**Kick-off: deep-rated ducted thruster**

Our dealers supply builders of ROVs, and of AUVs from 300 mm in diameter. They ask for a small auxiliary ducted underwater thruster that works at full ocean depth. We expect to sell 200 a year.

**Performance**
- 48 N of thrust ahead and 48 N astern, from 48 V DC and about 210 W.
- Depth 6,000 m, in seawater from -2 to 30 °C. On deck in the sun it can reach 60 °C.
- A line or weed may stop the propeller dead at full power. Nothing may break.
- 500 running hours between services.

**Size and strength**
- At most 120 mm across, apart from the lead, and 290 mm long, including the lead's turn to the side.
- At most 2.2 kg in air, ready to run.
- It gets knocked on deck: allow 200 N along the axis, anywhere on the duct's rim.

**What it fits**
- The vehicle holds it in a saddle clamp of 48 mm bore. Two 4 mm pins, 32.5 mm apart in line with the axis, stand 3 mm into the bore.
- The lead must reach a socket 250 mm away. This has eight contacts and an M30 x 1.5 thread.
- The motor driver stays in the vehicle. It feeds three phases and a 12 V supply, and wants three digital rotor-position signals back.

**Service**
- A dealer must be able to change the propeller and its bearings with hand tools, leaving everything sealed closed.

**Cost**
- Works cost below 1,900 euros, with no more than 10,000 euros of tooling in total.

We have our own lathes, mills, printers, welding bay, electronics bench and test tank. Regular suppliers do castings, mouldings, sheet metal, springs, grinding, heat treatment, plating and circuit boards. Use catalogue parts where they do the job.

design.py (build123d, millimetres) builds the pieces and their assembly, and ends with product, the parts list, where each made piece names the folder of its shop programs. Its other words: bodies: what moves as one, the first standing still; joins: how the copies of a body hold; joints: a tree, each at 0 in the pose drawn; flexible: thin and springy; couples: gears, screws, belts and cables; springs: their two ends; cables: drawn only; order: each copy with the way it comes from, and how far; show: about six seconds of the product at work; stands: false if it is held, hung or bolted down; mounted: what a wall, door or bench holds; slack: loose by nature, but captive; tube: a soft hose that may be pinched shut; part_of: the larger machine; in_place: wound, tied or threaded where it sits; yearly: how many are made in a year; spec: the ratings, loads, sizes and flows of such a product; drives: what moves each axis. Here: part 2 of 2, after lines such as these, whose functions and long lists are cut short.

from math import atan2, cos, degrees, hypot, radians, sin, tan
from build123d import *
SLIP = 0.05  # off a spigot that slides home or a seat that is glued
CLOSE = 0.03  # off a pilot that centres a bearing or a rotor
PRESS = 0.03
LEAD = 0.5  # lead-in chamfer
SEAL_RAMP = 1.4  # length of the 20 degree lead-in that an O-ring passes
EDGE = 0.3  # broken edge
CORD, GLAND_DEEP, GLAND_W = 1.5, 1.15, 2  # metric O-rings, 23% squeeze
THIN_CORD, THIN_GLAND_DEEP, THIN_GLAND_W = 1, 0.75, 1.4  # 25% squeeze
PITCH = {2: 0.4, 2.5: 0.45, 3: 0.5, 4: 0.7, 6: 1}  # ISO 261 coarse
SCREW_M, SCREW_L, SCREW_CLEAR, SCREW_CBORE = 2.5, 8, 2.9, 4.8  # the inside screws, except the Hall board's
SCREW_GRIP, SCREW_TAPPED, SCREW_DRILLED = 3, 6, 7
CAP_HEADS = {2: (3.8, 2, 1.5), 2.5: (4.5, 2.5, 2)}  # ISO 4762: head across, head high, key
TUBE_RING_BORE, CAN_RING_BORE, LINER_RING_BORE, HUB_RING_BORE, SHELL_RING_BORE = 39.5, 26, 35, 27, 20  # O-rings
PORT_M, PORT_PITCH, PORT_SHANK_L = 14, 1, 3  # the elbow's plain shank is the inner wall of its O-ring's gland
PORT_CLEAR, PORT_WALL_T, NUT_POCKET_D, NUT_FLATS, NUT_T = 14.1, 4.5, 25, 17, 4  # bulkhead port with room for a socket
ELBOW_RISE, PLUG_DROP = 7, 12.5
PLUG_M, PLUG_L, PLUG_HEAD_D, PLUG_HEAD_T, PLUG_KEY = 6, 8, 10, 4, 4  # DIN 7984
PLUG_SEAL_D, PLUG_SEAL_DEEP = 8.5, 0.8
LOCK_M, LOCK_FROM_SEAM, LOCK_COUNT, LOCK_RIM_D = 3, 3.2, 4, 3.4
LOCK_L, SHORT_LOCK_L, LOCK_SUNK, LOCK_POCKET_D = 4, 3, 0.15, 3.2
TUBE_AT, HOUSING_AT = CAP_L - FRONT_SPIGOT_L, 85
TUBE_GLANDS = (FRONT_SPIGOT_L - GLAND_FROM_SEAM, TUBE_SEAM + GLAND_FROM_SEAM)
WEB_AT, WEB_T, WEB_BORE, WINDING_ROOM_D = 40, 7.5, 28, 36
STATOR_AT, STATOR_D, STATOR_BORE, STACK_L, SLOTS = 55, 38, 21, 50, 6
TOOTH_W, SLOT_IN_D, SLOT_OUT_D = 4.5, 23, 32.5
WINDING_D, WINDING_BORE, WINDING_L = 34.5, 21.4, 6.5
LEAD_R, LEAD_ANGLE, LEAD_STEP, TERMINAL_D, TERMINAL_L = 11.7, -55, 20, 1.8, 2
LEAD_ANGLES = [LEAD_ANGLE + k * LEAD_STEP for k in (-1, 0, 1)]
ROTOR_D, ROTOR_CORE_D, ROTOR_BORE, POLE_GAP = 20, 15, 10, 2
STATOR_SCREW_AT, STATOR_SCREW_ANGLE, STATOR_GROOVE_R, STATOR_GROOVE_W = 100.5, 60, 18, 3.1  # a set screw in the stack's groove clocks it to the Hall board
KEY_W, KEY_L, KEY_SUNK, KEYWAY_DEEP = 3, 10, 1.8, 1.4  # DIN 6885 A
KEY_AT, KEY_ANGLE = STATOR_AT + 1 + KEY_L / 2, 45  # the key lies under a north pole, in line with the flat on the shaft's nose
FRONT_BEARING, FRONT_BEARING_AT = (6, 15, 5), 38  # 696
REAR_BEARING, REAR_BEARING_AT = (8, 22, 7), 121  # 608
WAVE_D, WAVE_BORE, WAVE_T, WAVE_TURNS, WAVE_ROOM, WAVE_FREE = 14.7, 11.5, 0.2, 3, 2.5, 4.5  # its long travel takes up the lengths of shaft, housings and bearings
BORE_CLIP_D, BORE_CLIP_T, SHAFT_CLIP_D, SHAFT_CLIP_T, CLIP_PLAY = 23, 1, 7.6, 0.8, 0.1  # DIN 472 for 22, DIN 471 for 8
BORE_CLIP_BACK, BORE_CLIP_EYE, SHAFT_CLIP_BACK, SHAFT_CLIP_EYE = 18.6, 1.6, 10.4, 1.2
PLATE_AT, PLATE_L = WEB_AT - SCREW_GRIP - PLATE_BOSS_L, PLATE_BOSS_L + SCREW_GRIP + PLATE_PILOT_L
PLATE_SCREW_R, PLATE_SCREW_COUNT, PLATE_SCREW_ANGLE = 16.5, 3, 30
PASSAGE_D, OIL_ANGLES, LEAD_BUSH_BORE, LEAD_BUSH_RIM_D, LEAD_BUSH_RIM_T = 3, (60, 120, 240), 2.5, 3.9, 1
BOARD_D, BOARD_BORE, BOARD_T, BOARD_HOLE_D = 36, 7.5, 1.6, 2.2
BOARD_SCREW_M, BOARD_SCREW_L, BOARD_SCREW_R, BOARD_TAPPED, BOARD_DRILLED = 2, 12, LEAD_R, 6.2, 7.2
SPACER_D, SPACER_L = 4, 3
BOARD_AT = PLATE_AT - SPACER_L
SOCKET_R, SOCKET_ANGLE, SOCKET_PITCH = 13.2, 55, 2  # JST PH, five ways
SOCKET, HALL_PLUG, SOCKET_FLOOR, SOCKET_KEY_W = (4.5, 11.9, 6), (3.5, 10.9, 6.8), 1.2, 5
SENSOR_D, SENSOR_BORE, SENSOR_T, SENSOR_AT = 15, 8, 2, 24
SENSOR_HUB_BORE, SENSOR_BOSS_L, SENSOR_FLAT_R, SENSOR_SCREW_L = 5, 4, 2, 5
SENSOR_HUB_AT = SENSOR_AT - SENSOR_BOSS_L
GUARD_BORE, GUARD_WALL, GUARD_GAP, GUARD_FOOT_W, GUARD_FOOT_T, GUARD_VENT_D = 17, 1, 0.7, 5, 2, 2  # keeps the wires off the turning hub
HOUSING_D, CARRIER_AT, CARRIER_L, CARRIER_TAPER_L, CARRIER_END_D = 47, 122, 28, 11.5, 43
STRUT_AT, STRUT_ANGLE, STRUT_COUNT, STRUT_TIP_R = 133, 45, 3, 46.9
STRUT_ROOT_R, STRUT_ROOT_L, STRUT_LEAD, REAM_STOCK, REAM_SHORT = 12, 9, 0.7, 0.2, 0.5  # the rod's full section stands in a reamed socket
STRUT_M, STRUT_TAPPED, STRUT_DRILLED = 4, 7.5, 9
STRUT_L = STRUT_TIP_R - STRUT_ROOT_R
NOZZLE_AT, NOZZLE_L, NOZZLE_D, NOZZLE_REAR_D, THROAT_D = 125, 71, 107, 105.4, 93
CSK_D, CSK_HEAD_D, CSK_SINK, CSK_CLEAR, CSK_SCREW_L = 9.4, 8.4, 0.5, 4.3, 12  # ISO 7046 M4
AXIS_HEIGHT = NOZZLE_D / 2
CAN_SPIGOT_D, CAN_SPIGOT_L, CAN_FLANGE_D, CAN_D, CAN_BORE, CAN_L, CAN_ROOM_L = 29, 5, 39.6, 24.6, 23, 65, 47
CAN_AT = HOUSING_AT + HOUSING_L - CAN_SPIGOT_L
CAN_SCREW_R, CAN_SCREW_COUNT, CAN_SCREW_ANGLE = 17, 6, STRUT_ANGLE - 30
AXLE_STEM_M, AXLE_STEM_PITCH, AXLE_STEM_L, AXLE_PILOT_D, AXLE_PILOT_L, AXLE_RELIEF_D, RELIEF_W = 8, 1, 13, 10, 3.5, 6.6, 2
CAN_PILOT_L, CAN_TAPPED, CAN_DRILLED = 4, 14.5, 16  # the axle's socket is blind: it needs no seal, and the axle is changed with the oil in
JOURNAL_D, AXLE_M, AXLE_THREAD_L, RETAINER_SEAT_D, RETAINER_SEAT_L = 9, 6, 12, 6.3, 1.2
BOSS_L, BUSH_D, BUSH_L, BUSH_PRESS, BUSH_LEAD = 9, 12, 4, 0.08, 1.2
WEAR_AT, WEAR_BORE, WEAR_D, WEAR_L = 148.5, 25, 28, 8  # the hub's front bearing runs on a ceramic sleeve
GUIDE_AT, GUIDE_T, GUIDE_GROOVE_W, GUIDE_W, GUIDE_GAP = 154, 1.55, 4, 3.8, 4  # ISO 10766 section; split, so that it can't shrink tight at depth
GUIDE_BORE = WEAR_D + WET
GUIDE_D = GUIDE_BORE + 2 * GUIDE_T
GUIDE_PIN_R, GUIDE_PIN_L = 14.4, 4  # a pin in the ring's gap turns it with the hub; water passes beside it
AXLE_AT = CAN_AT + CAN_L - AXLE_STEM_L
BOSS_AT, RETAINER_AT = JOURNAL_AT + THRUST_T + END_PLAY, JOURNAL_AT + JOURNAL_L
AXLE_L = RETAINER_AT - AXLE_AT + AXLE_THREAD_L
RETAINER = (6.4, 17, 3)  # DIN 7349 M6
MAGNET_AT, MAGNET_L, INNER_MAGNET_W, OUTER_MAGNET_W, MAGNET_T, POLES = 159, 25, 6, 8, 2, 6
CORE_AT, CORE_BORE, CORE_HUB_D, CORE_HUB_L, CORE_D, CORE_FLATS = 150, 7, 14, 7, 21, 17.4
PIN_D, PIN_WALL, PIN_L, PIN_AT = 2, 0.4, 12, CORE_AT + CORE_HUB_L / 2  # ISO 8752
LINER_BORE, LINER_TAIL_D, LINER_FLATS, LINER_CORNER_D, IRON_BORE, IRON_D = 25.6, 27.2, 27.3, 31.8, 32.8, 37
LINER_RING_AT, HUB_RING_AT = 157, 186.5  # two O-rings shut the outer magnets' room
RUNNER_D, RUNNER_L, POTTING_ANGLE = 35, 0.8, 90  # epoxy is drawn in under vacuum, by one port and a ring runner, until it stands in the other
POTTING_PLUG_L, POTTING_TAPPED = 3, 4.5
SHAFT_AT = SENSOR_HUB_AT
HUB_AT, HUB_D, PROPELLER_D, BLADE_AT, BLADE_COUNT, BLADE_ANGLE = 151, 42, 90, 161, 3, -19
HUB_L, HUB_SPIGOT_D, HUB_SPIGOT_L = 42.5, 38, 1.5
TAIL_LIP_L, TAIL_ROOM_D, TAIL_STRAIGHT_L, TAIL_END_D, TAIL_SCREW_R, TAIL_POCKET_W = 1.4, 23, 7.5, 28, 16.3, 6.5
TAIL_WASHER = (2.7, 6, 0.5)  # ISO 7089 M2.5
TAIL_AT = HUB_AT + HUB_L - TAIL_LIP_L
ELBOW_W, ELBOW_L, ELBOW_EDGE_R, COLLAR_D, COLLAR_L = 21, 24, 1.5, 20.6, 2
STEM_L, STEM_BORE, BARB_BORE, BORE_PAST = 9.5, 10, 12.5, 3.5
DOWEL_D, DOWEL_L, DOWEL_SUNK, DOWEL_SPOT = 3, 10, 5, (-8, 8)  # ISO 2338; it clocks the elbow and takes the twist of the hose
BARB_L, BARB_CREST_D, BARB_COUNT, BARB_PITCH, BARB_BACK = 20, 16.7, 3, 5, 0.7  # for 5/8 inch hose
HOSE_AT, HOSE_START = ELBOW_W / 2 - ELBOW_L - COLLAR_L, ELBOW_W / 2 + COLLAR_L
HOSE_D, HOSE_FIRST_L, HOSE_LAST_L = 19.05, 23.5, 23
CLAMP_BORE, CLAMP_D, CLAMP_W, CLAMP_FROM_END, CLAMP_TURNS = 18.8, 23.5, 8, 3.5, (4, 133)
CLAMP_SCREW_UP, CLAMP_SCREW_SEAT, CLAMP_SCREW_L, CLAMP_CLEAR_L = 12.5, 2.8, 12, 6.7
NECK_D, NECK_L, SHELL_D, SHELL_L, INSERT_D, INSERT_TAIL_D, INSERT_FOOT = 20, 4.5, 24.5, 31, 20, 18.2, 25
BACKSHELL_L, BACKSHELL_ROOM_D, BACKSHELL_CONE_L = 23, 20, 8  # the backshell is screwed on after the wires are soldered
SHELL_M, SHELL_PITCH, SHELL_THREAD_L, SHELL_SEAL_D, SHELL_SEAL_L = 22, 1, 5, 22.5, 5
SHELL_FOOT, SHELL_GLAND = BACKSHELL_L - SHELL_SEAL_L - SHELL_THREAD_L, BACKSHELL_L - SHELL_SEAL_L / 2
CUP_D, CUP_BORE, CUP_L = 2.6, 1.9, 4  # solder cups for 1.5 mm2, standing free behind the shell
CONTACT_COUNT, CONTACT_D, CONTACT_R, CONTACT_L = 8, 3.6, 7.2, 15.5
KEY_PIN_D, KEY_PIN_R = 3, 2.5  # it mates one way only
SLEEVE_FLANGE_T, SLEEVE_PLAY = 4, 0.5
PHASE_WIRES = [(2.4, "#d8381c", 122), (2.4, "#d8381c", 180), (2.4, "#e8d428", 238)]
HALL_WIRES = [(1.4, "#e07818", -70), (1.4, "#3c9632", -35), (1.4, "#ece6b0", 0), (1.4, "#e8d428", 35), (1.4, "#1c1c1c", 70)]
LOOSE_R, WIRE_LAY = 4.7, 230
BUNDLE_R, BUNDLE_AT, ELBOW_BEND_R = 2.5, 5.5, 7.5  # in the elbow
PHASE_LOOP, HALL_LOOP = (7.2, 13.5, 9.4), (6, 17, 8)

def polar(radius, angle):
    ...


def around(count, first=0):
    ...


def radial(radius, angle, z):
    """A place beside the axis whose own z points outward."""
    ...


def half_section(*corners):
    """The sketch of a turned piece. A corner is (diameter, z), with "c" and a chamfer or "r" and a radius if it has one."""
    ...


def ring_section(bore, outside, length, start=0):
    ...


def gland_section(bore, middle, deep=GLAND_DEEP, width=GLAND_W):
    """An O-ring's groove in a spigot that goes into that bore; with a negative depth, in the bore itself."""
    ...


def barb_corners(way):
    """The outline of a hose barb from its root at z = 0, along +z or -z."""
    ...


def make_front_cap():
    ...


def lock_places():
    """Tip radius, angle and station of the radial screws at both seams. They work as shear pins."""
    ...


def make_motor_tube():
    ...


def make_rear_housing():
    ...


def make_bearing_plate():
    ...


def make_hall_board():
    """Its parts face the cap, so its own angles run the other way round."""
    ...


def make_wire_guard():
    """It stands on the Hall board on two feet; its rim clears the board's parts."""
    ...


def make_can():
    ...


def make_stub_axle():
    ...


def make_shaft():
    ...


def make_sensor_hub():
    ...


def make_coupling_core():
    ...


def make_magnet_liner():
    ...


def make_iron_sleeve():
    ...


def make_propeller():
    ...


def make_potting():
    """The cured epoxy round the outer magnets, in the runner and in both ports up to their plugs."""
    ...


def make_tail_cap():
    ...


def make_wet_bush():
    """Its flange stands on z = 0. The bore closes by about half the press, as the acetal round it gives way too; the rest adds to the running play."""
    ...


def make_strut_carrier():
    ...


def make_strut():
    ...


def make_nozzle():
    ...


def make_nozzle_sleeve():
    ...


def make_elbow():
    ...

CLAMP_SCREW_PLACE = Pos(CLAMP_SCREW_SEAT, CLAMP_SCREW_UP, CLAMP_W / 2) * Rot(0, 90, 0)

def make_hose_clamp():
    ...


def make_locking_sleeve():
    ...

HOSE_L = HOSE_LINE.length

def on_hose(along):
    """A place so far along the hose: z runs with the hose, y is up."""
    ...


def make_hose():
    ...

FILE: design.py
def make_backshell():
    seal, foot = BACKSHELL_L - SHELL_SEAL_L - EDGE, SHELL_FOOT - 2 * SHELL_PITCH
    with BuildPart() as backshell:
        revolve(half_section((SHELL_SEAL_D + 2 * LEAD, BACKSHELL_L), (SHELL_D, BACKSHELL_L), (SHELL_D, NECK_L, "c", LEAD), (NECK_D, NECK_L), (NECK_D, 0, "c", EDGE),
                             *barb_corners(-1), (BARB_BORE, -BARB_L, "c", EDGE), (BARB_BORE, 0), (BACKSHELL_ROOM_D, BACKSHELL_CONE_L), (BACKSHELL_ROOM_D, foot),
                             (SHELL_M, foot), (SHELL_M, seal), (SHELL_SEAL_D, seal), (SHELL_SEAL_D, BACKSHELL_L - SEAL_RAMP)), Axis.Z)
    return backshell.part


def make_connector():
    seal, step = SHELL_SEAL_D - SLIP, SHELL_FOOT + SHELL_THREAD_L
    with BuildPart() as connector:
        revolve(half_section((INSERT_D, SHELL_L), (SHELL_D, SHELL_L, "r", 1), (SHELL_D, BACKSHELL_L), (seal, BACKSHELL_L), (seal, step), (SHELL_M, step),
                             (SHELL_M, SHELL_FOOT, "c", 0.7), (INSERT_TAIL_D, SHELL_FOOT), (INSERT_TAIL_D, INSERT_FOOT), (INSERT_D, INSERT_FOOT)), Axis.Z)
        revolve(gland_section(SHELL_SEAL_D, SHELL_GLAND), Axis.Z, mode=Mode.SUBTRACT)
    return connector.part


def make_connector_contact():
    mouth, tip = SHELL_FOOT - CUP_L, SHELL_L + CONTACT_L
    with BuildPart() as contact:
        revolve(half_section((0, SHELL_FOOT), (CUP_BORE, SHELL_FOOT), (CUP_BORE, mouth), (CUP_D, mouth), (CUP_D, SHELL_L), (CONTACT_D, SHELL_L),
                             (CONTACT_D, tip, "r", 1), (0, tip)), Axis.Z)
    return contact.part


def make_connector_insert():
    with BuildPart() as insert:
        revolve(half_section((0, SHELL_FOOT), (INSERT_TAIL_D, SHELL_FOOT), (INSERT_TAIL_D, INSERT_FOOT), (INSERT_D, INSERT_FOOT), (INSERT_D, SHELL_L), (0, SHELL_L)), Axis.Z)
        with PolarLocations(CONTACT_R, CONTACT_COUNT):
            Hole(CUP_D / 2)
        with Locations((KEY_PIN_R, 0, SHELL_L)):
            Cylinder(KEY_PIN_D / 2, CONTACT_L, align=(Align.CENTER, Align.CENTER, Align.MIN))
    return insert.part


def stator_slots():
    with BuildSketch() as slots:
        Circle(SLOT_OUT_D / 2)
        Circle(SLOT_IN_D / 2, mode=Mode.SUBTRACT)
        with PolarLocations(STATOR_D / 4, SLOTS):
            Rectangle(STATOR_D / 2, TOOTH_W, mode=Mode.SUBTRACT)
    return slots.sketch


def make_stator():
    with BuildPart() as stator:
        revolve(half_section((STATOR_BORE, 0), (STATOR_D, 0, "c", LEAD), (STATOR_D, STACK_L), (STATOR_BORE, STACK_L)), Axis.Z)
        extrude(stator_slots(), STACK_L, dir=(0, 0, 1), mode=Mode.SUBTRACT)
        with PolarLocations(STATOR_GROOVE_R, 1, STATOR_SCREW_ANGLE):
            Box(STATOR_GROOVE_W, STATOR_GROOVE_W, STACK_L, align=(Align.MIN, Align.CENTER, Align.MIN), mode=Mode.SUBTRACT)
    return stator.part


def make_stator_winding():
    with BuildPart() as winding:
        extrude(stator_slots(), STACK_L, dir=(0, 0, 1))
        for foot, top in ((0, -WINDING_L), (STACK_L, STACK_L + WINDING_L)):
            revolve(half_section((WINDING_BORE, foot), (WINDING_D, foot), (WINDING_D, top, "r", 3), (WINDING_BORE, top)), Axis.Z)
        with BuildSketch(Plane.XY.offset(-WINDING_L)):
            with Locations(*[polar(LEAD_R, a) for a in LEAD_ANGLES]):
                Circle(TERMINAL_D / 2)
        extrude(amount=-TERMINAL_L)
    return winding.part


def make_rotor():
    with BuildPart() as rotor:
        with BuildSketch():
            Circle(ROTOR_D / 2)
            Rectangle(2 * ROTOR_D, POLE_GAP, mode=Mode.SUBTRACT)
            Rectangle(POLE_GAP, 2 * ROTOR_D, mode=Mode.SUBTRACT)
            Circle(ROTOR_CORE_D / 2)
            Circle(ROTOR_BORE / 2, mode=Mode.SUBTRACT)
            with PolarLocations(ROTOR_BORE / 2, 1, KEY_ANGLE):
                Rectangle(2 * KEYWAY_DEEP, KEY_W + CLOSE, mode=Mode.SUBTRACT)
        extrude(amount=STACK_L)
    return rotor.part


def make_rotor_key():
    with BuildPart() as key:
        with BuildSketch():
            SlotOverall(KEY_L, KEY_W)
        extrude(amount=KEY_W)
    return key.part


def make_dowel():
    with BuildPart() as dowel:
        revolve(half_section((0, 0), (DOWEL_D, 0, "c", EDGE), (DOWEL_D, DOWEL_L, "c", EDGE), (0, DOWEL_L)), Axis.Z)
    return dowel.part


def make_wear_sleeve():
    with BuildPart() as sleeve:
        revolve(half_section((WEAR_BORE, 0, "c", LEAD), (WEAR_D, 0), (WEAR_D, WEAR_L, "c", LEAD), (WEAR_BORE, WEAR_L)), Axis.Z)
    return sleeve.part


def make_magnet(width):
    with BuildPart() as magnet:
        Box(MAGNET_T, width, MAGNET_L, align=(Align.MIN, Align.CENTER, Align.MIN))
    return magnet.part


def make_ring(bore, outside, length):
    with BuildPart() as ring:
        revolve(ring_section(bore, outside, length), Axis.Z)
    return ring.part


def make_split_ring(bore, outside, length, gap):
    with BuildPart() as ring:
        revolve(ring_section(bore, outside, length), Axis.Z)
        Box(outside, gap, length, align=(Align.MIN, Align.CENTER, Align.MIN), mode=Mode.SUBTRACT)
    return ring.part


def make_spring_pin(length):
    return make_split_ring(PIN_D - 2 * PIN_WALL, PIN_D + 2 * PRESS, length, EDGE)


def race_d(bore, outside):
    return bore + 0.32 * (outside - bore)


def make_inner_ring(bore, outside, width):
    return make_ring(bore, race_d(bore, outside), width)


def make_outer_ring(bore, outside, width):
    inside = race_d(bore, outside) + 0.1
    with BuildPart() as ring:
        revolve(half_section((inside, 0), (outside, 0, "c", EDGE), (outside, width, "c", EDGE), (inside, width)), Axis.Z)
    return ring.part


def make_circlip(groove, back, thickness, eye):
    """A retaining ring as it sits in its groove; back is the diameter of its free edge."""
    lugs = (back + (eye if back > groove else -eye) / 2) / 2
    with BuildPart() as clip:
        with BuildSketch():
            Circle(max(groove, back) / 2)
            Circle(min(groove, back) / 2, mode=Mode.SUBTRACT)
            with Locations(*[polar(lugs, side * degrees(1.6 * eye / lugs)) for side in (1, -1)]):
                Circle(eye)
                Circle(eye / 2, mode=Mode.SUBTRACT)
            Rectangle(2 * groove, 1.5 * eye, align=(Align.MIN, Align.CENTER), mode=Mode.SUBTRACT)
        extrude(amount=thickness)
    return clip.part


def make_wave_spring():
    """At its fitted height."""
    lap = WAVE_T / 4
    step = (WAVE_ROOM - lap) / WAVE_TURNS
    swing = (step + lap - WAVE_T) / 2
    with BuildLine() as rims:
        for d in (WAVE_BORE, WAVE_D):
            Spline([(*polar(d / 2, a), swing * (1 + cos(radians(3 * a)))) for a in around(24)], periodic=True)
    with BuildPart() as spring:
        with Locations(*[Pos(0, 0, k * step) * Rot(0, 0, 180 * k) for k in range(WAVE_TURNS)]):
            add(Solid.extrude(Face.make_surface_from_curves(*rims.edges()), (0, 0, WAVE_T)))
    return spring.part


def make_o_ring(bore, cord):
    with BuildPart() as ring:
        Torus((bore + cord) / 2, cord / 2)
    return ring.part


def make_socket_screw(m, length, head_d, head_t, key):
    with BuildPart() as screw:
        revolve(half_section((0, -length), (m, -length, "c", 0.12 * m), (m, 0), (head_d, 0), (head_d, head_t, "c", 0.1 * m), (0, head_t)), Axis.Z)
        with BuildSketch(Plane.XY.offset(head_t)):
            RegularPolygon(key / 2, 6, major_radius=False)
        extrude(amount=-0.55 * head_t, mode=Mode.SUBTRACT)
    return screw.part


def make_set_screw(m, length):
    with BuildPart() as screw:
        revolve(half_section((0, -length), (m, -length, "c", 0.12 * m), (m, 0), (0, 0)), Axis.Z)
        with BuildSketch():
            RegularPolygon(m / 4, 6, major_radius=False)
        extrude(amount=-0.4 * length, mode=Mode.SUBTRACT)
    return screw.part


def make_nozzle_screw():
    with BuildPart() as screw:
        revolve(half_section((0, -CSK_SCREW_L), (STRUT_M, -CSK_SCREW_L, "c", LEAD), (STRUT_M, (STRUT_M - CSK_HEAD_D) / 2), (CSK_HEAD_D, 0),
                             (CSK_HEAD_D, EDGE), (0, EDGE)), Axis.Z)
        for plane in (Plane.XZ, Plane.YZ):  # cross recess, size 2
            with BuildSketch(plane):
                Polygon((-0.6, -2.2), (0.6, -2.2), (2.3, EDGE), (-2.3, EDGE), align=None)
            extrude(amount=0.45, both=True, mode=Mode.SUBTRACT)
    return screw.part


def make_lock_nut():
    with BuildPart() as nut:  # ISO 7040 M6
        with BuildSketch():
            RegularPolygon(5, 6, major_radius=False)
        extrude(amount=7)
        revolve(half_section((AXLE_M, 0), (10, 0), (11.6, 0.6), (11.6, 4.6), (9.9, 5.2), (9.4, 5.2), (9.4, 7, "r", 0.7), (AXLE_M, 7)), Axis.Z, mode=Mode.INTERSECT)
    return nut.part


def make_elbow_nut():
    corners = NUT_FLATS / cos(radians(30)) + 0.1
    with BuildPart() as nut:
        with BuildSketch():
            RegularPolygon(NUT_FLATS / 2, 6, major_radius=False)
        extrude(amount=NUT_T)
        revolve(half_section((PORT_M, 0), (corners, 0, "c", LEAD), (corners, NUT_T, "c", LEAD), (PORT_M, NUT_T)), Axis.Z, mode=Mode.INTERSECT)
    return nut.part


def make_lead_bush():
    with BuildPart() as bush:
        revolve(ring_section(LEAD_BUSH_BORE, PASSAGE_D - SLIP, PLATE_L + LEAD_BUSH_RIM_T), Axis.Z)
        revolve(ring_section(LEAD_BUSH_BORE, LEAD_BUSH_RIM_D, LEAD_BUSH_RIM_T, -LEAD_BUSH_RIM_T), Axis.Z)
    return bush.part


def make_hall_socket():
    with BuildPart() as socket:
        Box(*SOCKET, align=(Align.CENTER, Align.CENTER, Align.MIN))
        with Locations((0, 0, SOCKET_FLOOR)):
            Box(HALL_PLUG[0] - PRESS, HALL_PLUG[1] - PRESS, HALL_PLUG[2], align=(Align.CENTER, Align.CENTER, Align.MIN), mode=Mode.SUBTRACT)
            Box(SOCKET[0], SOCKET_KEY_W + EDGE, HALL_PLUG[2], align=(Align.MIN, Align.CENTER, Align.MIN), mode=Mode.SUBTRACT)  # keyway
    return socket.part


def make_hall_plug():
    with BuildPart() as plug:
        Box(*HALL_PLUG, align=(Align.CENTER, Align.CENTER, Align.MIN))
        Box(SOCKET[0] / 2, SOCKET_KEY_W, HALL_PLUG[2], align=(Align.MIN, Align.CENTER, Align.MIN))  # key
    return plug.part


# ---------------------------------------------------------------- places and wires

def on_axis(station, angle=0):
    """A place on the thruster's axis: z runs toward the propeller, x is up at angle 0."""
    return Plane((0, station, AXIS_HEIGHT), x_dir=(0, 0, 1), z_dir=(0, 1, 0)).location * Rot(0, 0, angle)


def outward(angle):
    return [sin(radians(angle)), 0, cos(radians(angle))]


def way_of(place, way=(0, 0, 1)):
    return list((place * Pos(*way)).position - place.position)


def twist(along):
    """How far the wires have wound round the hose's middle."""
    return -360 * (min(along, HOSE_L - BARB_L) - BARB_L) / WIRE_LAY


OVER = Rot(180, 0, 0)
HUB_ANGLE = BLADE_ANGLE - 180 / BLADE_COUNT
ELBOW_PLACE = on_axis(0) * Pos(ELBOW_RISE, 0)
PLUG_PLACE = on_axis(0) * Pos(-PLUG_DROP, 0)
SENSOR_PLACE = on_axis(SENSOR_HUB_AT, HUB_ANGLE + KEY_ANGLE)
SOCKET_PLACE = on_axis(BOARD_AT - BOARD_T, SOCKET_ANGLE) * Pos(SOCKET_R, 0) * OVER
CONNECTOR_PLACE = on_hose(HOSE_L) * Rot(0, 0, twist(HOSE_L))
CLAMP_PLACES = [on_hose(along) * Rot(0, 0, turn) for along, turn in zip((CLAMP_FROM_END, HOSE_L - CLAMP_FROM_END - CLAMP_W), CLAMP_TURNS)]


def wire(d, colour, angle, start):
    """A wire from its terminal round a loop in the cap, through the elbow and the hose to its solder cup. start: places whose z is the way it leaves."""
    places = list(start)
    x, y = polar(BUNDLE_R, angle)
    side, (radius, drop, bend) = (1, HALL_LOOP) if x > 0 else (-1, PHASE_LOOP)
    loop = ELBOW_PLACE * Pos(-drop, x + side * radius, BUNDLE_AT + bend + y)
    for turn in (90, 150, 210, 270):
        places.append(loop * Rot(0, 0, side * turn) * Pos(radius, 0) * Rot(-side * 90, 0, 0))
    for turn in (90, 45, 0):
        places.append(ELBOW_PLACE * Pos(-bend, x, BUNDLE_AT) * Rot(0, -turn, 0) * Pos(bend + y, 0) * OVER)
    for turn in (0, 45, 90):
        places.append(ELBOW_PLACE * Pos(0, ELBOW_BEND_R, HOSE_AT + ELBOW_BEND_R) * Rot(turn, 0, 0) * Pos(y, x - ELBOW_BEND_R) * OVER)
    places.append(on_hose(BARB_L) * Pos(x, y))
    lean, steps = 360 * LOOSE_R / WIRE_LAY, 12
    for k in range(1, steps):
        along = BARB_L + (HOSE_L - 2 * BARB_L) * k / steps
        places.append(on_hose(along) * Rot(0, 0, angle + twist(along)) * Pos(LOOSE_R, 0) * Rot(lean, 0, 0))
    cup = 360 / CONTACT_COUNT * round(angle * CONTACT_COUNT / 360)
    places += [CONNECTOR_PLACE * Pos(*polar(r, a), z) for r, a, z in ((LOOSE_R, angle, -BARB_L), (LOOSE_R, cup, 0), (CONTACT_R, cup, SHELL_FOOT - CUP_L))]
    return {"d": d, "finish": colour + " plastic", "through": [["housing", list(place.position), way_of(place)] for place in places]}


if __name__ == "__main__":
    screw, clamp_screw = (make_socket_screw(SCREW_M, length, *CAP_HEADS[SCREW_M]) for length in (SCREW_L, CLAMP_SCREW_L))
    board_screw, spacer = make_socket_screw(BOARD_SCREW_M, BOARD_SCREW_L, *CAP_HEADS[BOARD_SCREW_M]), make_ring(BOARD_HOLE_D, SPACER_D, SPACER_L)
    lock_screw, short_lock_screw, tail_washer = make_set_screw(LOCK_M, LOCK_L), make_set_screw(LOCK_M, SHORT_LOCK_L), make_ring(*TAIL_WASHER)
    nozzle_screw, nozzle_sleeve, strut, clamp = make_nozzle_screw(), make_nozzle_sleeve(), make_strut(), make_hose_clamp()
    inner_magnet, outer_magnet = make_magnet(INNER_MAGNET_W), make_magnet(OUTER_MAGNET_W)
    wet_bush, tube_seal, potting_plug = make_wet_bush(), make_o_ring(TUBE_RING_BORE, CORD), make_set_screw(SCREW_M, POTTING_PLUG_L)
    contact, lead_bush = make_connector_contact(), make_lead_bush()
    strut_angles = around(STRUT_COUNT, STRUT_ANGLE)

    assembly = Compound(children=[
        on_axis(TUBE_AT) * make_motor_tube(),  # Motor tube-1
        on_axis(0) * make_front_cap(),  # Front cap-1
        on_axis(HOUSING_AT) * make_rear_housing(),  # Rear housing-1
        *[on_axis(TUBE_AT + middle) * tube_seal for middle in TUBE_GLANDS],  # Tube O-ring
        *[on_axis(at) * radial(tip + LOCK_L, a, 0) * lock_screw for tip, a, at in lock_places()[:LOCK_COUNT]],  # Lock screw
        *[on_axis(at) * radial(tip + SHORT_LOCK_L, a, 0) * short_lock_screw for tip, a, at in lock_places()[LOCK_COUNT:]],  # Short lock screw
        on_axis(STATOR_AT) * make_stator(),  # Stator-1
        on_axis(STATOR_AT) * make_stator_winding(),  # Stator winding-1
        on_axis(STATOR_SCREW_AT) * radial(STATOR_GROOVE_R + SHORT_LOCK_L, STATOR_SCREW_ANGLE, 0) * make_set_screw(LOCK_M, SHORT_LOCK_L),  # Stator screw-1
        on_axis(PLATE_AT) * make_bearing_plate(),  # Bearing plate-1
        *[on_axis(WEB_AT - SCREW_GRIP, a) * Pos(PLATE_SCREW_R, 0) * OVER * screw for a in around(PLATE_SCREW_COUNT, PLATE_SCREW_ANGLE)],  # Plate screw
        *[on_axis(PLATE_AT, a) * Pos(LEAD_R, 0) * lead_bush for a in LEAD_ANGLES],  # Lead bush
        on_axis(FRONT_BEARING_AT - WAVE_ROOM) * make_wave_spring(),  # Wave spring-1
        on_axis(FRONT_BEARING_AT) * make_outer_ring(*FRONT_BEARING),  # Front bearing outer ring-1
        on_axis(FRONT_BEARING_AT) * make_inner_ring(*FRONT_BEARING),  # Front bearing inner ring-1
        on_axis(REAR_BEARING_AT) * make_outer_ring(*REAR_BEARING),  # Rear bearing outer ring-1
        on_axis(REAR_BEARING_AT) * make_inner_ring(*REAR_BEARING),  # Rear bearing inner ring-1
        on_axis(REAR_BEARING_AT - BORE_CLIP_T) * make_circlip(BORE_CLIP_D, BORE_CLIP_BACK, BORE_CLIP_T, BORE_CLIP_EYE),  # Housing circlip-1
        on_axis(REAR_BEARING_AT + REAR_BEARING[2]) * make_circlip(SHAFT_CLIP_D, SHAFT_CLIP_BACK, SHAFT_CLIP_T, SHAFT_CLIP_EYE),  # Shaft circlip-1
        on_axis(SHAFT_AT, HUB_ANGLE) * make_shaft(),  # Shaft-1
        on_axis(STATOR_AT, HUB_ANGLE) * make_rotor(),  # Rotor-1
        on_axis(KEY_AT, HUB_ANGLE) * radial(ROTOR_BORE / 2 - KEY_SUNK, KEY_ANGLE, 0) * make_rotor_key(),  # Rotor key-1
        SENSOR_PLACE * make_sensor_hub(),  # Sensor hub-1
        on_axis(SENSOR_AT) * make_ring(SENSOR_BORE, SENSOR_D, SENSOR_T),  # Sensor magnet-1
        SENSOR_PLACE * radial(SENSOR_FLAT_R + SENSOR_SCREW_L, 0, SENSOR_BOSS_L / 2) * make_set_screw(SCREW_M, SENSOR_SCREW_L),  # Sensor screw-1
        on_axis(BOARD_AT) * OVER * make_hall_board(),  # Hall board-1
        *[on_axis(BOARD_AT, a) * Pos(BOARD_SCREW_R, 0) * spacer for a in around(2)],  # Board spacer
        on_axis(BOARD_AT - BOARD_T) * OVER * make_wire_guard(),  # Wire guard-1
        *[on_axis(BOARD_AT - BOARD_T - GUARD_FOOT_T, a) * Pos(BOARD_SCREW_R, 0) * OVER * board_screw for a in around(2)],  # Board screw
        SOCKET_PLACE * make_hall_socket(),  # Hall socket-1
        SOCKET_PLACE * Pos(0, 0, SOCKET_FLOOR) * make_hall_plug(),  # Hall plug-1
        on_axis(CORE_AT, HUB_ANGLE) * make_coupling_core(),  # Coupling core-1
        on_axis(PIN_AT, HUB_ANGLE) * radial(-PIN_L / 2, 90, 0) * make_spring_pin(PIN_L),  # Cross pin-1
        *[on_axis(MAGNET_AT, a) * Pos(CORE_FLATS / 2, 0) * inner_magnet for a in around(POLES, HUB_ANGLE)],  # Inner magnet
        on_axis(CAN_AT) * make_can(),  # Can-1
        on_axis(WEAR_AT) * make_wear_sleeve(),  # Wear sleeve-1
        on_axis(CAN_AT + CAN_SPIGOT_L / 2) * make_o_ring(CAN_RING_BORE, CORD),  # Can O-ring-1
        *[on_axis(CAN_AT + CAN_SPIGOT_L + SCREW_GRIP, a) * Pos(CAN_SCREW_R, 0) * screw for a in around(CAN_SCREW_COUNT, CAN_SCREW_ANGLE)],  # Can screw
        on_axis(AXLE_AT) * make_stub_axle(),  # Stub axle-1
        on_axis(RETAINER_AT) * make_ring(*RETAINER),  # Retainer washer-1
        on_axis(RETAINER_AT + RETAINER[2]) * make_lock_nut(),  # Lock nut-1
        on_axis(HUB_AT, HUB_ANGLE) * make_propeller(),  # Propeller-1
        on_axis(HUB_AT, HUB_ANGLE) * make_magnet_liner(),  # Magnet liner-1
        on_axis(GUIDE_AT - GUIDE_W / 2, HUB_ANGLE) * make_split_ring(GUIDE_BORE, GUIDE_D, GUIDE_W, GUIDE_GAP),  # Guide ring-1
        on_axis(GUIDE_AT, HUB_ANGLE) * radial(GUIDE_PIN_R, 0, 0) * make_spring_pin(GUIDE_PIN_L),  # Guide pin-1
        on_axis(LINER_RING_AT) * make_o_ring(LINER_RING_BORE, THIN_CORD),  # Liner O-ring-1
        on_axis(HUB_RING_AT) * make_o_ring(HUB_RING_BORE, THIN_CORD),  # Hub O-ring-1
        *[on_axis(MAGNET_AT, a) * Pos(LINER_FLATS / 2, 0) * outer_magnet for a in around(POLES, HUB_ANGLE)],  # Outer magnet
        on_axis(MAGNET_AT) * make_iron_sleeve(),  # Iron sleeve-1
        on_axis(MAGNET_AT, HUB_ANGLE) * make_potting(),  # Potting-1
        *[on_axis(HUB_AT + HUB_L - LOCK_SUNK, a) * Pos(TAIL_SCREW_R, 0) * potting_plug for a in around(2, HUB_ANGLE + POTTING_ANGLE)],  # Potting screw
        on_axis(TAIL_AT, HUB_ANGLE) * make_tail_cap(),  # Tail cap-1
        *[place * wet_bush for place in (on_axis(BOSS_AT, HUB_ANGLE) * OVER, on_axis(BOSS_AT + BOSS_L, HUB_ANGLE))],  # Wet bush
        *[on_axis(HUB_AT + HUB_L + SCREW_GRIP, a) * Pos(TAIL_SCREW_R, 0) * tail_washer for a in around(BLADE_COUNT, BLADE_ANGLE)],  # Tail washer
        *[on_axis(HUB_AT + HUB_L + SCREW_GRIP + TAIL_WASHER[2], a) * Pos(TAIL_SCREW_R, 0) * screw for a in around(BLADE_COUNT, BLADE_ANGLE)],  # Tail screw
        on_axis(CARRIER_AT) * make_strut_carrier(),  # Strut carrier-1
        *[on_axis(STRUT_AT) * radial(STRUT_ROOT_R, a, 0) * strut for a in strut_angles],  # Strut
        on_axis(NOZZLE_AT) * make_nozzle(),  # Nozzle-1
        *[on_axis(STRUT_AT) * radial(STRUT_TIP_R, a, 0) * nozzle_sleeve for a in strut_angles],  # Nozzle sleeve
        *[on_axis(STRUT_AT) * radial(NOZZLE_D / 2 - CSK_SINK, a, 0) * nozzle_screw for a in strut_angles],  # Nozzle screw
        PLUG_PLACE * OVER * make_socket_screw(PLUG_M, PLUG_L, PLUG_HEAD_D, PLUG_HEAD_T, PLUG_KEY),  # Fill plug-1
        PLUG_PLACE * Pos(0, 0, PLUG_SEAL_DEEP / 2) * make_o_ring(PLUG_M, THIN_CORD),  # Plug O-ring-1
        ELBOW_PLACE * make_elbow(),  # Elbow-1
        ELBOW_PLACE * Pos(0, 0, PORT_WALL_T) * make_elbow_nut(),  # Elbow nut-1
        ELBOW_PLACE * Pos(*DOWEL_SPOT, -COLLAR_L - DOWEL_SUNK) * make_dowel(),  # Elbow dowel-1

        ELBOW_PLACE * Pos(0, 0, GLAND_DEEP / 2) * make_o_ring(PORT_M, CORD),  # Port O-ring-1
        on_hose(0) * make_hose(),  # Hose-1
        *[place * clamp for place in CLAMP_PLACES],  # Hose clamp
        *[place * CLAMP_SCREW_PLACE * clamp_screw for place in CLAMP_PLACES],  # Clamp screw
        CONNECTOR_PLACE * make_backshell(),  # Backshell-1
        CONNECTOR_PLACE * Pos(0, 0, SHELL_GLAND) * make_o_ring(SHELL_RING_BORE, CORD),  # Backshell O-ring-1
        CONNECTOR_PLACE * make_connector(),  # Connector-1
        CONNECTOR_PLACE * make_connector_insert(),  # Connector insert-1
        *[CONNECTOR_PLACE * Pos(*polar(CONTACT_R, a)) * contact for a in around(CONTACT_COUNT)],  # Connector contact
        CONNECTOR_PLACE * Pos(0, 0, NECK_L - SLEEVE_FLANGE_T) * make_locking_sleeve(),  # Locking sleeve-1
    ])


def copies(name, count):
    return [f"{name}-{k + 1}" for k in range(count)]


def made(folder, material, finish, *threads):
    return {"folder": folder, "material": material, "finish": finish, **({"threads": list(threads)} if threads else {})}


def thread(male, d, pitch, start, end, place=Pos()):
    return {"male": male, "d": d, "pitch": pitch, "from": list((place * Pos(0, 0, start)).position), "to": list((place * Pos(0, 0, end)).position)}


def put(names, way, travel):
    return {"put": [names] if isinstance(names, str) else names, "from": way, "travel": travel}


FRONT, REAR = [0, -1, 0], [0, 1, 0]
TITANIUM, STAINLESS, ACETAL = "titanium grade 2", "stainless steel 316", "acetal (POM)"
BRIGHT = "bare, bright as stainless steel"
MOTOR_KIT = "frameless brushless motor 38 x 50, 48 V 210 W, 0.65 N m, three phases in star, four poles"
CONNECTOR = "subsea connector, eight male contacts, 300 V 10 A, with solder cups"
THRUST, SLIP_TORQUE = 48, 1.05  # newtons; newton metres

product = {
    "name": "Ducted underwater thruster",
    "yearly": 200,
    "part_of": "underwater vehicle",
    "stands": False,
    "mounted": ["Motor tube-1"],
    "pieces": {
        "Motor tube": made("motor_tube", TITANIUM, BRIGHT),
        "Front cap": made("front_cap", TITANIUM, BRIGHT),
        "Rear housing": made("rear_housing", TITANIUM, BRIGHT),
        "Bearing plate": made("bearing_plate", "aluminium 6061-T6", "aluminium"),
        "Shaft": made("shaft", "stainless steel 420", "stainless steel"),
        "Sensor hub": made("sensor_hub", "free-cutting steel 11SMnPb30", "nickel"),
        "Wire guard": made("wire_guard", "PA12", "white plastic"),
        "Hall board": made("hall_board", "FR4", "green plastic"),
        "Coupling core": made("coupling_core", "free-cutting steel 11SMnPb30", "nickel"),
        "Can": made("can", TITANIUM, BRIGHT, thread(False, AXLE_STEM_M, AXLE_STEM_PITCH, CAN_L - CAN_PILOT_L, CAN_L - CAN_TAPPED)),
        "Stub axle": made("stub_axle", STAINLESS, "stainless steel", thread(True, AXLE_STEM_M, AXLE_STEM_PITCH, 0, AXLE_STEM_L - AXLE_PILOT_L - RELIEF_W),
                          thread(True, AXLE_M, PITCH[AXLE_M], AXLE_L, AXLE_L - AXLE_THREAD_L + RELIEF_W)),
        "Propeller": made("propeller", STAINLESS, "stainless steel"),
        "Magnet liner": made("magnet_liner", STAINLESS, "stainless steel"),
        "Iron sleeve": made("iron_sleeve", "mild steel S235", "nickel"),
        "Tail cap": made("tail_cap", ACETAL, "black plastic"),
        "Wet bush": made("wet_bush", "PEEK with carbon fibre, graphite and PTFE", "black plastic"),
        "Strut carrier": made("strut_carrier", ACETAL, "black plastic"),
        "Strut": made("strut", STAINLESS, "stainless steel", thread(False, STRUT_M, PITCH[STRUT_M], STRUT_L, STRUT_L - STRUT_TAPPED)),
        "Nozzle": made("nozzle", ACETAL, "black plastic"),
        "Nozzle sleeve": made("nozzle_sleeve", STAINLESS, "stainless steel"),
        "Elbow": made("elbow", TITANIUM, BRIGHT, thread(True, PORT_M, PORT_PITCH, STEM_L, PORT_SHANK_L)),
        "Hose clamp": made("hose_clamp", ACETAL, "black plastic"),
        "Locking sleeve": made("locking_sleeve", ACETAL, "#2c1cb4 plastic"),
        "Stator": {"bought": MOTOR_KIT, "material": "electrical steel", "finish": "blackened steel", "grams": 195},
        "Stator winding": {"bought": MOTOR_KIT, "material": "copper", "finish": "copper", "grams": 100},
        "Rotor": {"bought": MOTOR_KIT, "material": "steel", "finish": "nickel", "grams": 82},
        "Sensor magnet": {"bought": "bonded NdFeB ring magnet 15 x 8 x 2, four poles", "material": "NdFeB", "finish": "dark grey paint", "grams": 1.5},
        "Inner magnet": {"bought": "NdFeB block magnet N45SH 25 x 6 x 2", "material": "NdFeB", "finish": "nickel", "grams": 2.3},
        "Outer magnet": {"bought": "NdFeB block magnet N45SH 25 x 8 x 2", "material": "NdFeB", "finish": "nickel", "grams": 3},
        "Guide ring": {"bought": "split guide ring 28 x 31.1 x 3.8, carbon-filled PTFE", "material": "PTFE", "finish": "black plastic", "grams": 1.1, "flexible": True},
        "Wear sleeve": {"bought": "pump shaft sleeve 25 x 28 x 8, ground zirconia ceramic", "material": "ceramic", "finish": "white ceramic", "grams": 6},
        "Potting": {"bought": "epoxy potting resin, cures at room temperature", "material": "epoxy", "finish": "black plastic", "grams": 3.5},
        **{f"{name} bearing {ring} ring": {"bought": f"BEARING {size}"} for name, size in (("Front", 696), ("Rear", 608)) for ring in ("inner", "outer")},
        "Housing circlip": {"bought": "internal circlip DIN 472 22 x 1", "material": "spring steel", "finish": "blackened steel", "grams": 1.1, "flexible": True},
        "Shaft circlip": {"bought": "external circlip DIN 471 8 x 0.8", "material": "spring steel", "finish": "blackened steel", "grams": 0.2, "flexible": True},
        "Wave spring": {"bought": f"crest-to-crest wave spring 11.5 x 14.7 x 0.2 for a 15 mm bearing, three turns, 10 N/mm, {WAVE_FREE} mm free",
                        "material": "stainless spring steel 301", "finish": "stainless steel", "grams": 0.3, "flexible": True},
        "Tube O-ring": {"bought": "ORING 39.5x1.5", "material": "rubber NBR"},
        "Can O-ring": {"bought": "ORING 26x1.5", "material": "rubber NBR"},
        "Port O-ring": {"bought": "ORING 14x1.5", "material": "rubber NBR"},
        "Plug O-ring": {"bought": "ORING 6x1", "material": "rubber NBR"},
        "Liner O-ring": {"bought": "ORING 35x1", "material": "rubber NBR"},
        "Hub O-ring": {"bought": "ORING 27x1", "material": "rubber NBR"},
        "Backshell O-ring": {"bought": "ORING 20x1.5", "material": "rubber NBR"},
        **{name: {"bought": size, "material": STAINLESS, "finish": "stainless steel"} for name, size in (
            ("Lock screw", "ISO4026 M3x4"), ("Plate screw", "ISO4762 M2.5x8"), ("Can screw", "ISO4762 M2.5x8"), ("Tail screw", "ISO4762 M2.5x8"),
            ("Clamp screw", "ISO4762 M2.5x12"), ("Board screw", "ISO4762 M2x12"), ("Short lock screw", "ISO4026 M3x3"), ("Sensor screw", "ISO4026 M2.5x5"),
            ("Stator screw", "ISO4026 M3x3"), ("Potting screw", "ISO4026 M2.5x3"), ("Elbow dowel", "ISO2338 3x10"), ("Tail washer", "ISO7089 M2.5"), ("Lock nut", "ISO7040 M6"))},
        "Cross pin": {"bought": "slotted spring pin ISO 8752 2 x 12", "material": "spring steel", "finish": "blackened steel", "grams": 0.2},
        "Guide pin": {"bought": "slotted spring pin ISO 8752 2 x 4, A4", "material": STAINLESS, "finish": "stainless steel", "grams": 0.06},
        "Rotor key": {"bought": "parallel key DIN 6885 A 3 x 3 x 10", "material": "steel C45", "finish": "steel", "grams": 0.7},
        "Elbow nut": {"bought": "thin bulkhead nut M14x1, 17 across flats, A4", "material": STAINLESS, "finish": "stainless steel", "grams": 3.3,
                      "threads": [thread(False, PORT_M, PORT_PITCH, 0, NUT_T)]},
        "Retainer washer": {"bought": "heavy washer DIN 7349 M6, A4", "material": STAINLESS, "finish": "stainless steel", "grams": 4.6},
        "Nozzle screw": {"bought": "countersunk cross-head screw ISO 7046 M4x12, A4", "material": STAINLESS, "finish": "stainless steel", "grams": 1.5,
                         "threads": [thread(True, STRUT_M, PITCH[STRUT_M], (STRUT_M - CSK_HEAD_D) / 2, -CSK_SCREW_L)]},
        "Fill plug": {"bought": "low-head socket screw DIN 7984 M6x8, A4", "material": STAINLESS, "finish": "stainless steel", "grams": 3.8,
                      "threads": [thread(True, PLUG_M, PITCH[PLUG_M], 0, -PLUG_L)]},
        "Lead bush": {"bought": "nylon shoulder bush 2.5 x 3 x 12", "material": "PA6", "finish": "white plastic", "grams": 0.03},
        "Board spacer": {"bought": "nylon spacer 2.2 x 4 x 3", "material": "PA6", "finish": "white plastic", "grams": 0.03},
        "Hall socket": {"bought": "JST PH header B5B-PH-K, 2 A", "material": "PA6", "finish": "white plastic", "grams": 0.25},
        "Hall plug": {"bought": "JST PH plug PHR-5, 2 A", "material": "PA6", "finish": "white plastic", "grams": 0.3},
        "Hose": {"bought": "clear polyurethane oil hose 19.05 x 15.9, 75 Shore A", "material": "TPU", "finish": "clear #f0d800", "tube": HOSE_D, "grams": 29},
        "Backshell": {"bought": "screw-on backshell M22x1 with 5/8 inch barb for oil-filled hose", "material": "titanium", "finish": BRIGHT, "grams": 20,
                      "threads": [thread(False, SHELL_M, SHELL_PITCH, BACKSHELL_L - SHELL_SEAL_L - EDGE, SHELL_FOOT - 2 * SHELL_PITCH)]},
        "Connector": {"bought": CONNECTOR, "material": "titanium", "finish": BRIGHT, "grams": 11,
                      "threads": [thread(True, SHELL_M, SHELL_PITCH, SHELL_FOOT, SHELL_FOOT + SHELL_THREAD_L)]},
        "Connector insert": {"bought": CONNECTOR, "material": "PPS-GF40", "finish": "black plastic", "grams": 7},
        "Connector contact": {"bought": CONNECTOR, "material": "brass", "finish": "nickel", "grams": 2.2},
    },
    "bodies": {
        "housing": ["Motor tube-1"],
        "rotor": ["Shaft-1", "Shaft circlip-1", "Rotor-1", "Rotor key-1", "Sensor magnet-1", "Sensor hub-1", "Sensor screw-1", "Coupling core-1", "Cross pin-1",
                  *copies("Inner magnet", POLES), "Front bearing inner ring-1", "Rear bearing inner ring-1"],
        "propeller": ["Propeller-1", "Magnet liner-1", "Iron sleeve-1", *copies("Outer magnet", POLES), "Liner O-ring-1", "Hub O-ring-1", "Potting-1",
                      *copies("Potting screw", 2), "Guide ring-1", "Guide pin-1", "Tail cap-1", *copies("Wet bush", 2),
                      *copies("Tail washer", BLADE_COUNT), *copies("Tail screw", BLADE_COUNT)],
        "sleeve": ["Locking sleeve-1"],
    },
    # All threads in metal, but for the fill plug and the lock nut, are set with medium threadlocker; it isn't listed as a join
    "joins": [
        ["Stator-1", "Motor tube-1", "glue"],  # oil-proof retaining compound
        ["Rotor-1", "Shaft-1", "press"],
        *[[f"{name} bearing inner ring-1", "Shaft-1", "press"] for name in ("Front", "Rear")],
        ["Sensor magnet-1", "Sensor hub-1", "glue"],  # in a jig, with a north pole at the set screw
        ["Cross pin-1", "Coupling core-1", "press"],
        ["Cross pin-1", "Shaft-1", "press"],
        *[[name, "Coupling core-1", "glue"] for name in copies("Inner magnet", POLES)],  # north and south outward in turn, as in the hub
        *[[name, "Magnet liner-1", "glue"] for name in copies("Outer magnet", POLES)],
        ["Iron sleeve-1", "Magnet liner-1", "glue"],
        ["Iron sleeve-1", "Propeller-1", "glue"],
        ["Magnet liner-1", "Propeller-1", "glue"],
        *[["Potting-1", name, "glue"] for name in ("Magnet liner-1", "Iron sleeve-1", "Propeller-1")],
        ["Guide pin-1", "Magnet liner-1", "press"],
        ["Wear sleeve-1", "Can-1", "glue"],
        *[[name, "Tail cap-1", "press"] for name in copies("Wet bush", 2)],  # they come off and go on with the hub
        *[[name, "Nozzle-1", "press"] for name in copies("Nozzle sleeve", STRUT_COUNT)],
        ["Elbow dowel-1", "Elbow-1", "press"],
        *[[name, "Rear housing-1", "glue"] for name in copies("Strut", STRUT_COUNT)],  # retaining compound takes up the play; the nozzle keeps them in their sockets
        *[[name, "Bearing plate-1", "glue"] for name in copies("Lead bush", len(LEAD_ANGLES))],
        ["Hall socket-1", "Hall board-1", "solder"],
        ["Hall plug-1", "Hall socket-1", "press"],  # a friction lock that fingers undo
        ["Hose-1", "Elbow-1", "press"],
        ["Hose-1", "Backshell-1", "press"],
        *[[name, "Hose-1", "clamp"] for name in copies("Hose clamp", 2)],
    ],
    "joints": [
        {"name": "motor", "type": "hinge", "on": "housing", "moves": "rotor", "at": [0, REAR_BEARING_AT, AXIS_HEIGHT], "axis": REAR},
        {"name": "propeller", "type": "hinge", "on": "housing", "moves": "propeller", "at": [0, BOSS_AT + BOSS_L / 2, AXIS_HEIGHT], "axis": REAR},
        # The locking sleeve turns loosely, captive behind the connector's shoulder, until it is screwed into the vehicle's socket.
        {"name": "locking sleeve", "type": "hinge", "on": "housing", "moves": "sleeve", "at": list((CONNECTOR_PLACE * Pos(0, 0, SHELL_L / 2)).position),
         "axis": way_of(CONNECTOR_PLACE), "slack": True},
    ],
    "couples": [{"follows": "motor", "drive": "propeller", "ratio": 1, "between": ["Inner magnet-1", "Outer magnet-1"]}],
    "springs": [{"copy": "Wave spring-1", "from": ["housing", [0, FRONT_BEARING_AT - WAVE_ROOM, AXIS_HEIGHT]], "to": ["housing", [0, FRONT_BEARING_AT, AXIS_HEIGHT]]}],
    "drives": [{"joint": "propeller", "by": ["Stator-1", "Rotor-1"], "rated": 0.6, "peak": SLIP_TORQUE, "speed": 2600 * 6, "brake": False}],  # the motor's rating less oil drag and eddy loss
    # The driver, its fuse and the contactor that stops the thruster sit in the vehicle; all wires end at the connector.
    # Power rail: 48 V from the driver's three-phase bridge, 4.5 A running and 8.5 A when the coupling slips; contacts 1 to 3, three 1.5 mm2 wires to the winding's terminals.
    # Sensor rail: 12 V from the driver, 20 mA; contacts 4 (12 V) and 8 (ground), 0.2 mm2 wires to the Hall plug.
    # Hall latches A, B and C: contacts 5 to 7, 0.2 mm2 wires from the Hall plug to the driver's commutation and speed inputs.
    "cables": [
        *[wire(*kind, [on_axis(at, a) * Pos(LEAD_R, 0) * OVER for at in (STATOR_AT - WINDING_L - TERMINAL_L, PLATE_AT, BOARD_AT - BOARD_T - 1)])
          for kind, a in zip(PHASE_WIRES, LEAD_ANGLES)],
        *[wire(*kind, [SOCKET_PLACE * Pos(0, (2 - k) * SOCKET_PITCH, SOCKET_FLOOR + HALL_PLUG[2])]) for k, kind in enumerate(HALL_WIRES)],
    ],
    # The wires go in with the stator and the Hall plug, are fed through cap, hose, sleeve and backshell, and are soldered to the bare connector; they have no steps
    "order": [
        {"put": ["Motor tube-1"]},
        put(["Stator-1", "Stator winding-1"], REAR, 70),
        put("Stator screw-1", outward(STATOR_SCREW_ANGLE), 10),
        {"group": "plate", "steps": [{"put": ["Bearing plate-1"]}, *[put(name, FRONT, 20) for name in copies("Lead bush", len(LEAD_ANGLES))]]},
        put("@plate", FRONT, 30),
        put(copies("Plate screw", PLATE_SCREW_COUNT), FRONT, 30),
        put("Wave spring-1", REAR, 90),
        {"group": "rotor", "steps": [
            {"put": ["Shaft-1"]},
            put("Rotor key-1", outward(HUB_ANGLE + KEY_ANGLE), 10),
            put("Rotor-1", FRONT, 95),
            put(["Front bearing inner ring-1", "Front bearing outer ring-1"], FRONT, 30),
            {"group": "bulkhead", "steps": [
                {"put": ["Rear housing-1"]},
                put(["Rear bearing inner ring-1", "Rear bearing outer ring-1"], FRONT, 50),
                put("Housing circlip-1", FRONT, 40)]},
            put("@bulkhead", REAR, 110),
            put("Shaft circlip-1", REAR, 65)]},
        put("Tube O-ring-1", FRONT, 15),
        put("Tube O-ring-2", REAR, 25),
        put("@rotor", REAR, 100),
        *[put(f"Short lock screw-{k + 1}", outward(a), 10) for k, (_, a, _) in enumerate(lock_places()[LOCK_COUNT:])],
        {"group": "inner magnets", "steps": [{"put": ["Coupling core-1"]}, put(copies("Inner magnet", POLES), REAR, 35)]},
        put("@inner magnets", REAR, 50),
        put("Cross pin-1", outward(HUB_ANGLE + 90), 30),
        {"group": "can", "steps": [{"put": ["Can-1"]}, put("Can O-ring-1", FRONT, 10), put("Wear sleeve-1", REAR, 60), put("Stub axle-1", REAR, 20)]},
        put("@can", REAR, 60),
        put(copies("Can screw", CAN_SCREW_COUNT), REAR, 90),
        put(copies("Board spacer", 2), FRONT, 20),
        {"group": "board", "steps": [{"put": ["Hall board-1"]}, put("Hall socket-1", FRONT, 10)]},
        put("@board", FRONT, 20),
        {"group": "sensor", "steps": [{"put": ["Sensor hub-1"]}, put("Sensor magnet-1", REAR, 10)]},
        put("@sensor", FRONT, 15),
        put("Sensor screw-1", outward(HUB_ANGLE + KEY_ANGLE), 25),
        put("Wire guard-1", FRONT, 20),
        put(copies("Board screw", 2), FRONT, 25),
        put("Hall plug-1", FRONT, 15),
        {"group": "cap", "steps": [
            {"put": ["Front cap-1"]},
            {"group": "elbow", "steps": [{"put": ["Elbow-1"]}, put("Elbow dowel-1", REAR, 20), put("Port O-ring-1", REAR, 15)]},
            put("@elbow", FRONT, 15),
            put("Elbow nut-1", REAR, 40)]},
        put("@cap", FRONT, 30),
        *[put(f"Lock screw-{k + 1}", outward(a), 10) for k, (_, a, _) in enumerate(lock_places()[:LOCK_COUNT])],
        {"group": "hose", "steps": [
            {"put": ["Hose-1"]},
            put("Hose clamp-1", [-1, 0, 0], 20),
            put("Hose clamp-2", way_of(CONNECTOR_PLACE), 20)]},
        put("@hose", [1, 0, 0], 30),
        {"group": "connector", "steps": [
            {"put": ["Connector-1", "Connector insert-1", *copies("Connector contact", CONTACT_COUNT)]},
            put("Backshell O-ring-1", way_of(CONNECTOR_PLACE * OVER), 20),
            put("Backshell-1", way_of(CONNECTOR_PLACE * OVER), 20),
            put("Locking sleeve-1", way_of(CONNECTOR_PLACE * OVER), 60)]},
        put("@connector", way_of(CONNECTOR_PLACE), 30),
        *[put(f"Clamp screw-{k + 1}", way_of(place * CLAMP_SCREW_PLACE), 22) for k, place in enumerate(CLAMP_PLACES)],
        put("Plug O-ring-1", FRONT, 35),
        put("Fill plug-1", FRONT, 40),  # after housing, can and hose are pumped empty of air and filled with degassed oil through this port
        put("Strut carrier-1", REAR, 115),
        *[put(f"Strut-{k + 1}", outward(a), 15) for k, a in enumerate(around(STRUT_COUNT, STRUT_ANGLE))],
        {"group": "hub", "steps": [
            {"put": ["Magnet liner-1"]},
            put("Guide pin-1", outward(HUB_ANGLE), 10),
            put("Liner O-ring-1", FRONT, 15),
            put(copies("Outer magnet", POLES), REAR, 45),
            put("Iron sleeve-1", REAR, 45),
            {"group": "blades", "steps": [{"put": ["Propeller-1"]}, put("Hub O-ring-1", REAR, 15)]},
            put("@blades", REAR, 45),
            {"put": ["Potting-1"], "in_place": "poured"},
            put(copies("Potting screw", 2), REAR, 10),  # into the wet resin
            put("Guide ring-1", FRONT, 10),
            {"group": "tail", "steps": [{"put": ["Tail cap-1"]}, put("Wet bush-1", FRONT, 25), put("Wet bush-2", REAR, 10)]},
            put("@tail", REAR, 10),
            put(copies("Tail washer", BLADE_COUNT), REAR, 25),
            put(copies("Tail screw", BLADE_COUNT), REAR, 25)]},
        put("@hub", REAR, 85),
        put("Retainer washer-1", REAR, 15),
        put("Lock nut-1", REAR, 15),
        {"group": "nozzle", "steps": [{"put": ["Nozzle-1"]}, *[put(f"Nozzle sleeve-{k + 1}", outward(a + 180), 10) for k, a in enumerate(around(STRUT_COUNT, STRUT_ANGLE))]]},
        put("@nozzle", REAR, 110),
        *[put(f"Nozzle screw-{k + 1}", outward(a), 20) for k, a in enumerate(around(STRUT_COUNT, STRUT_ANGLE))],
    ],
    "show": [{"move": {"propeller": 1440}, "seconds": 3}, {"move": {"propeller": 0}, "seconds": 3}],
    "spec": {
        "grams": 1800,
        "volts": 48, "watts": 210, "ip": 68,  # 6,000 m
        "flows": [{"of": "oil", "bar": 1, "in": [0, PLUG_L + 1, AXIS_HEIGHT - PLUG_DROP], "out": list(on_hose(HOSE_L - BARB_L).position), "bore": 4}],
        "mates": [["Locking sleeve-1", "M30x1.5"]],
        "loads": [{"on": "Propeller-1", "newtons": THRUST, "way": FRONT}, {"on": "Propeller-1", "newtons": THRUST, "way": REAR},
                  {"joint": "propeller", "newton_metres": SLIP_TORQUE}],
    },
}
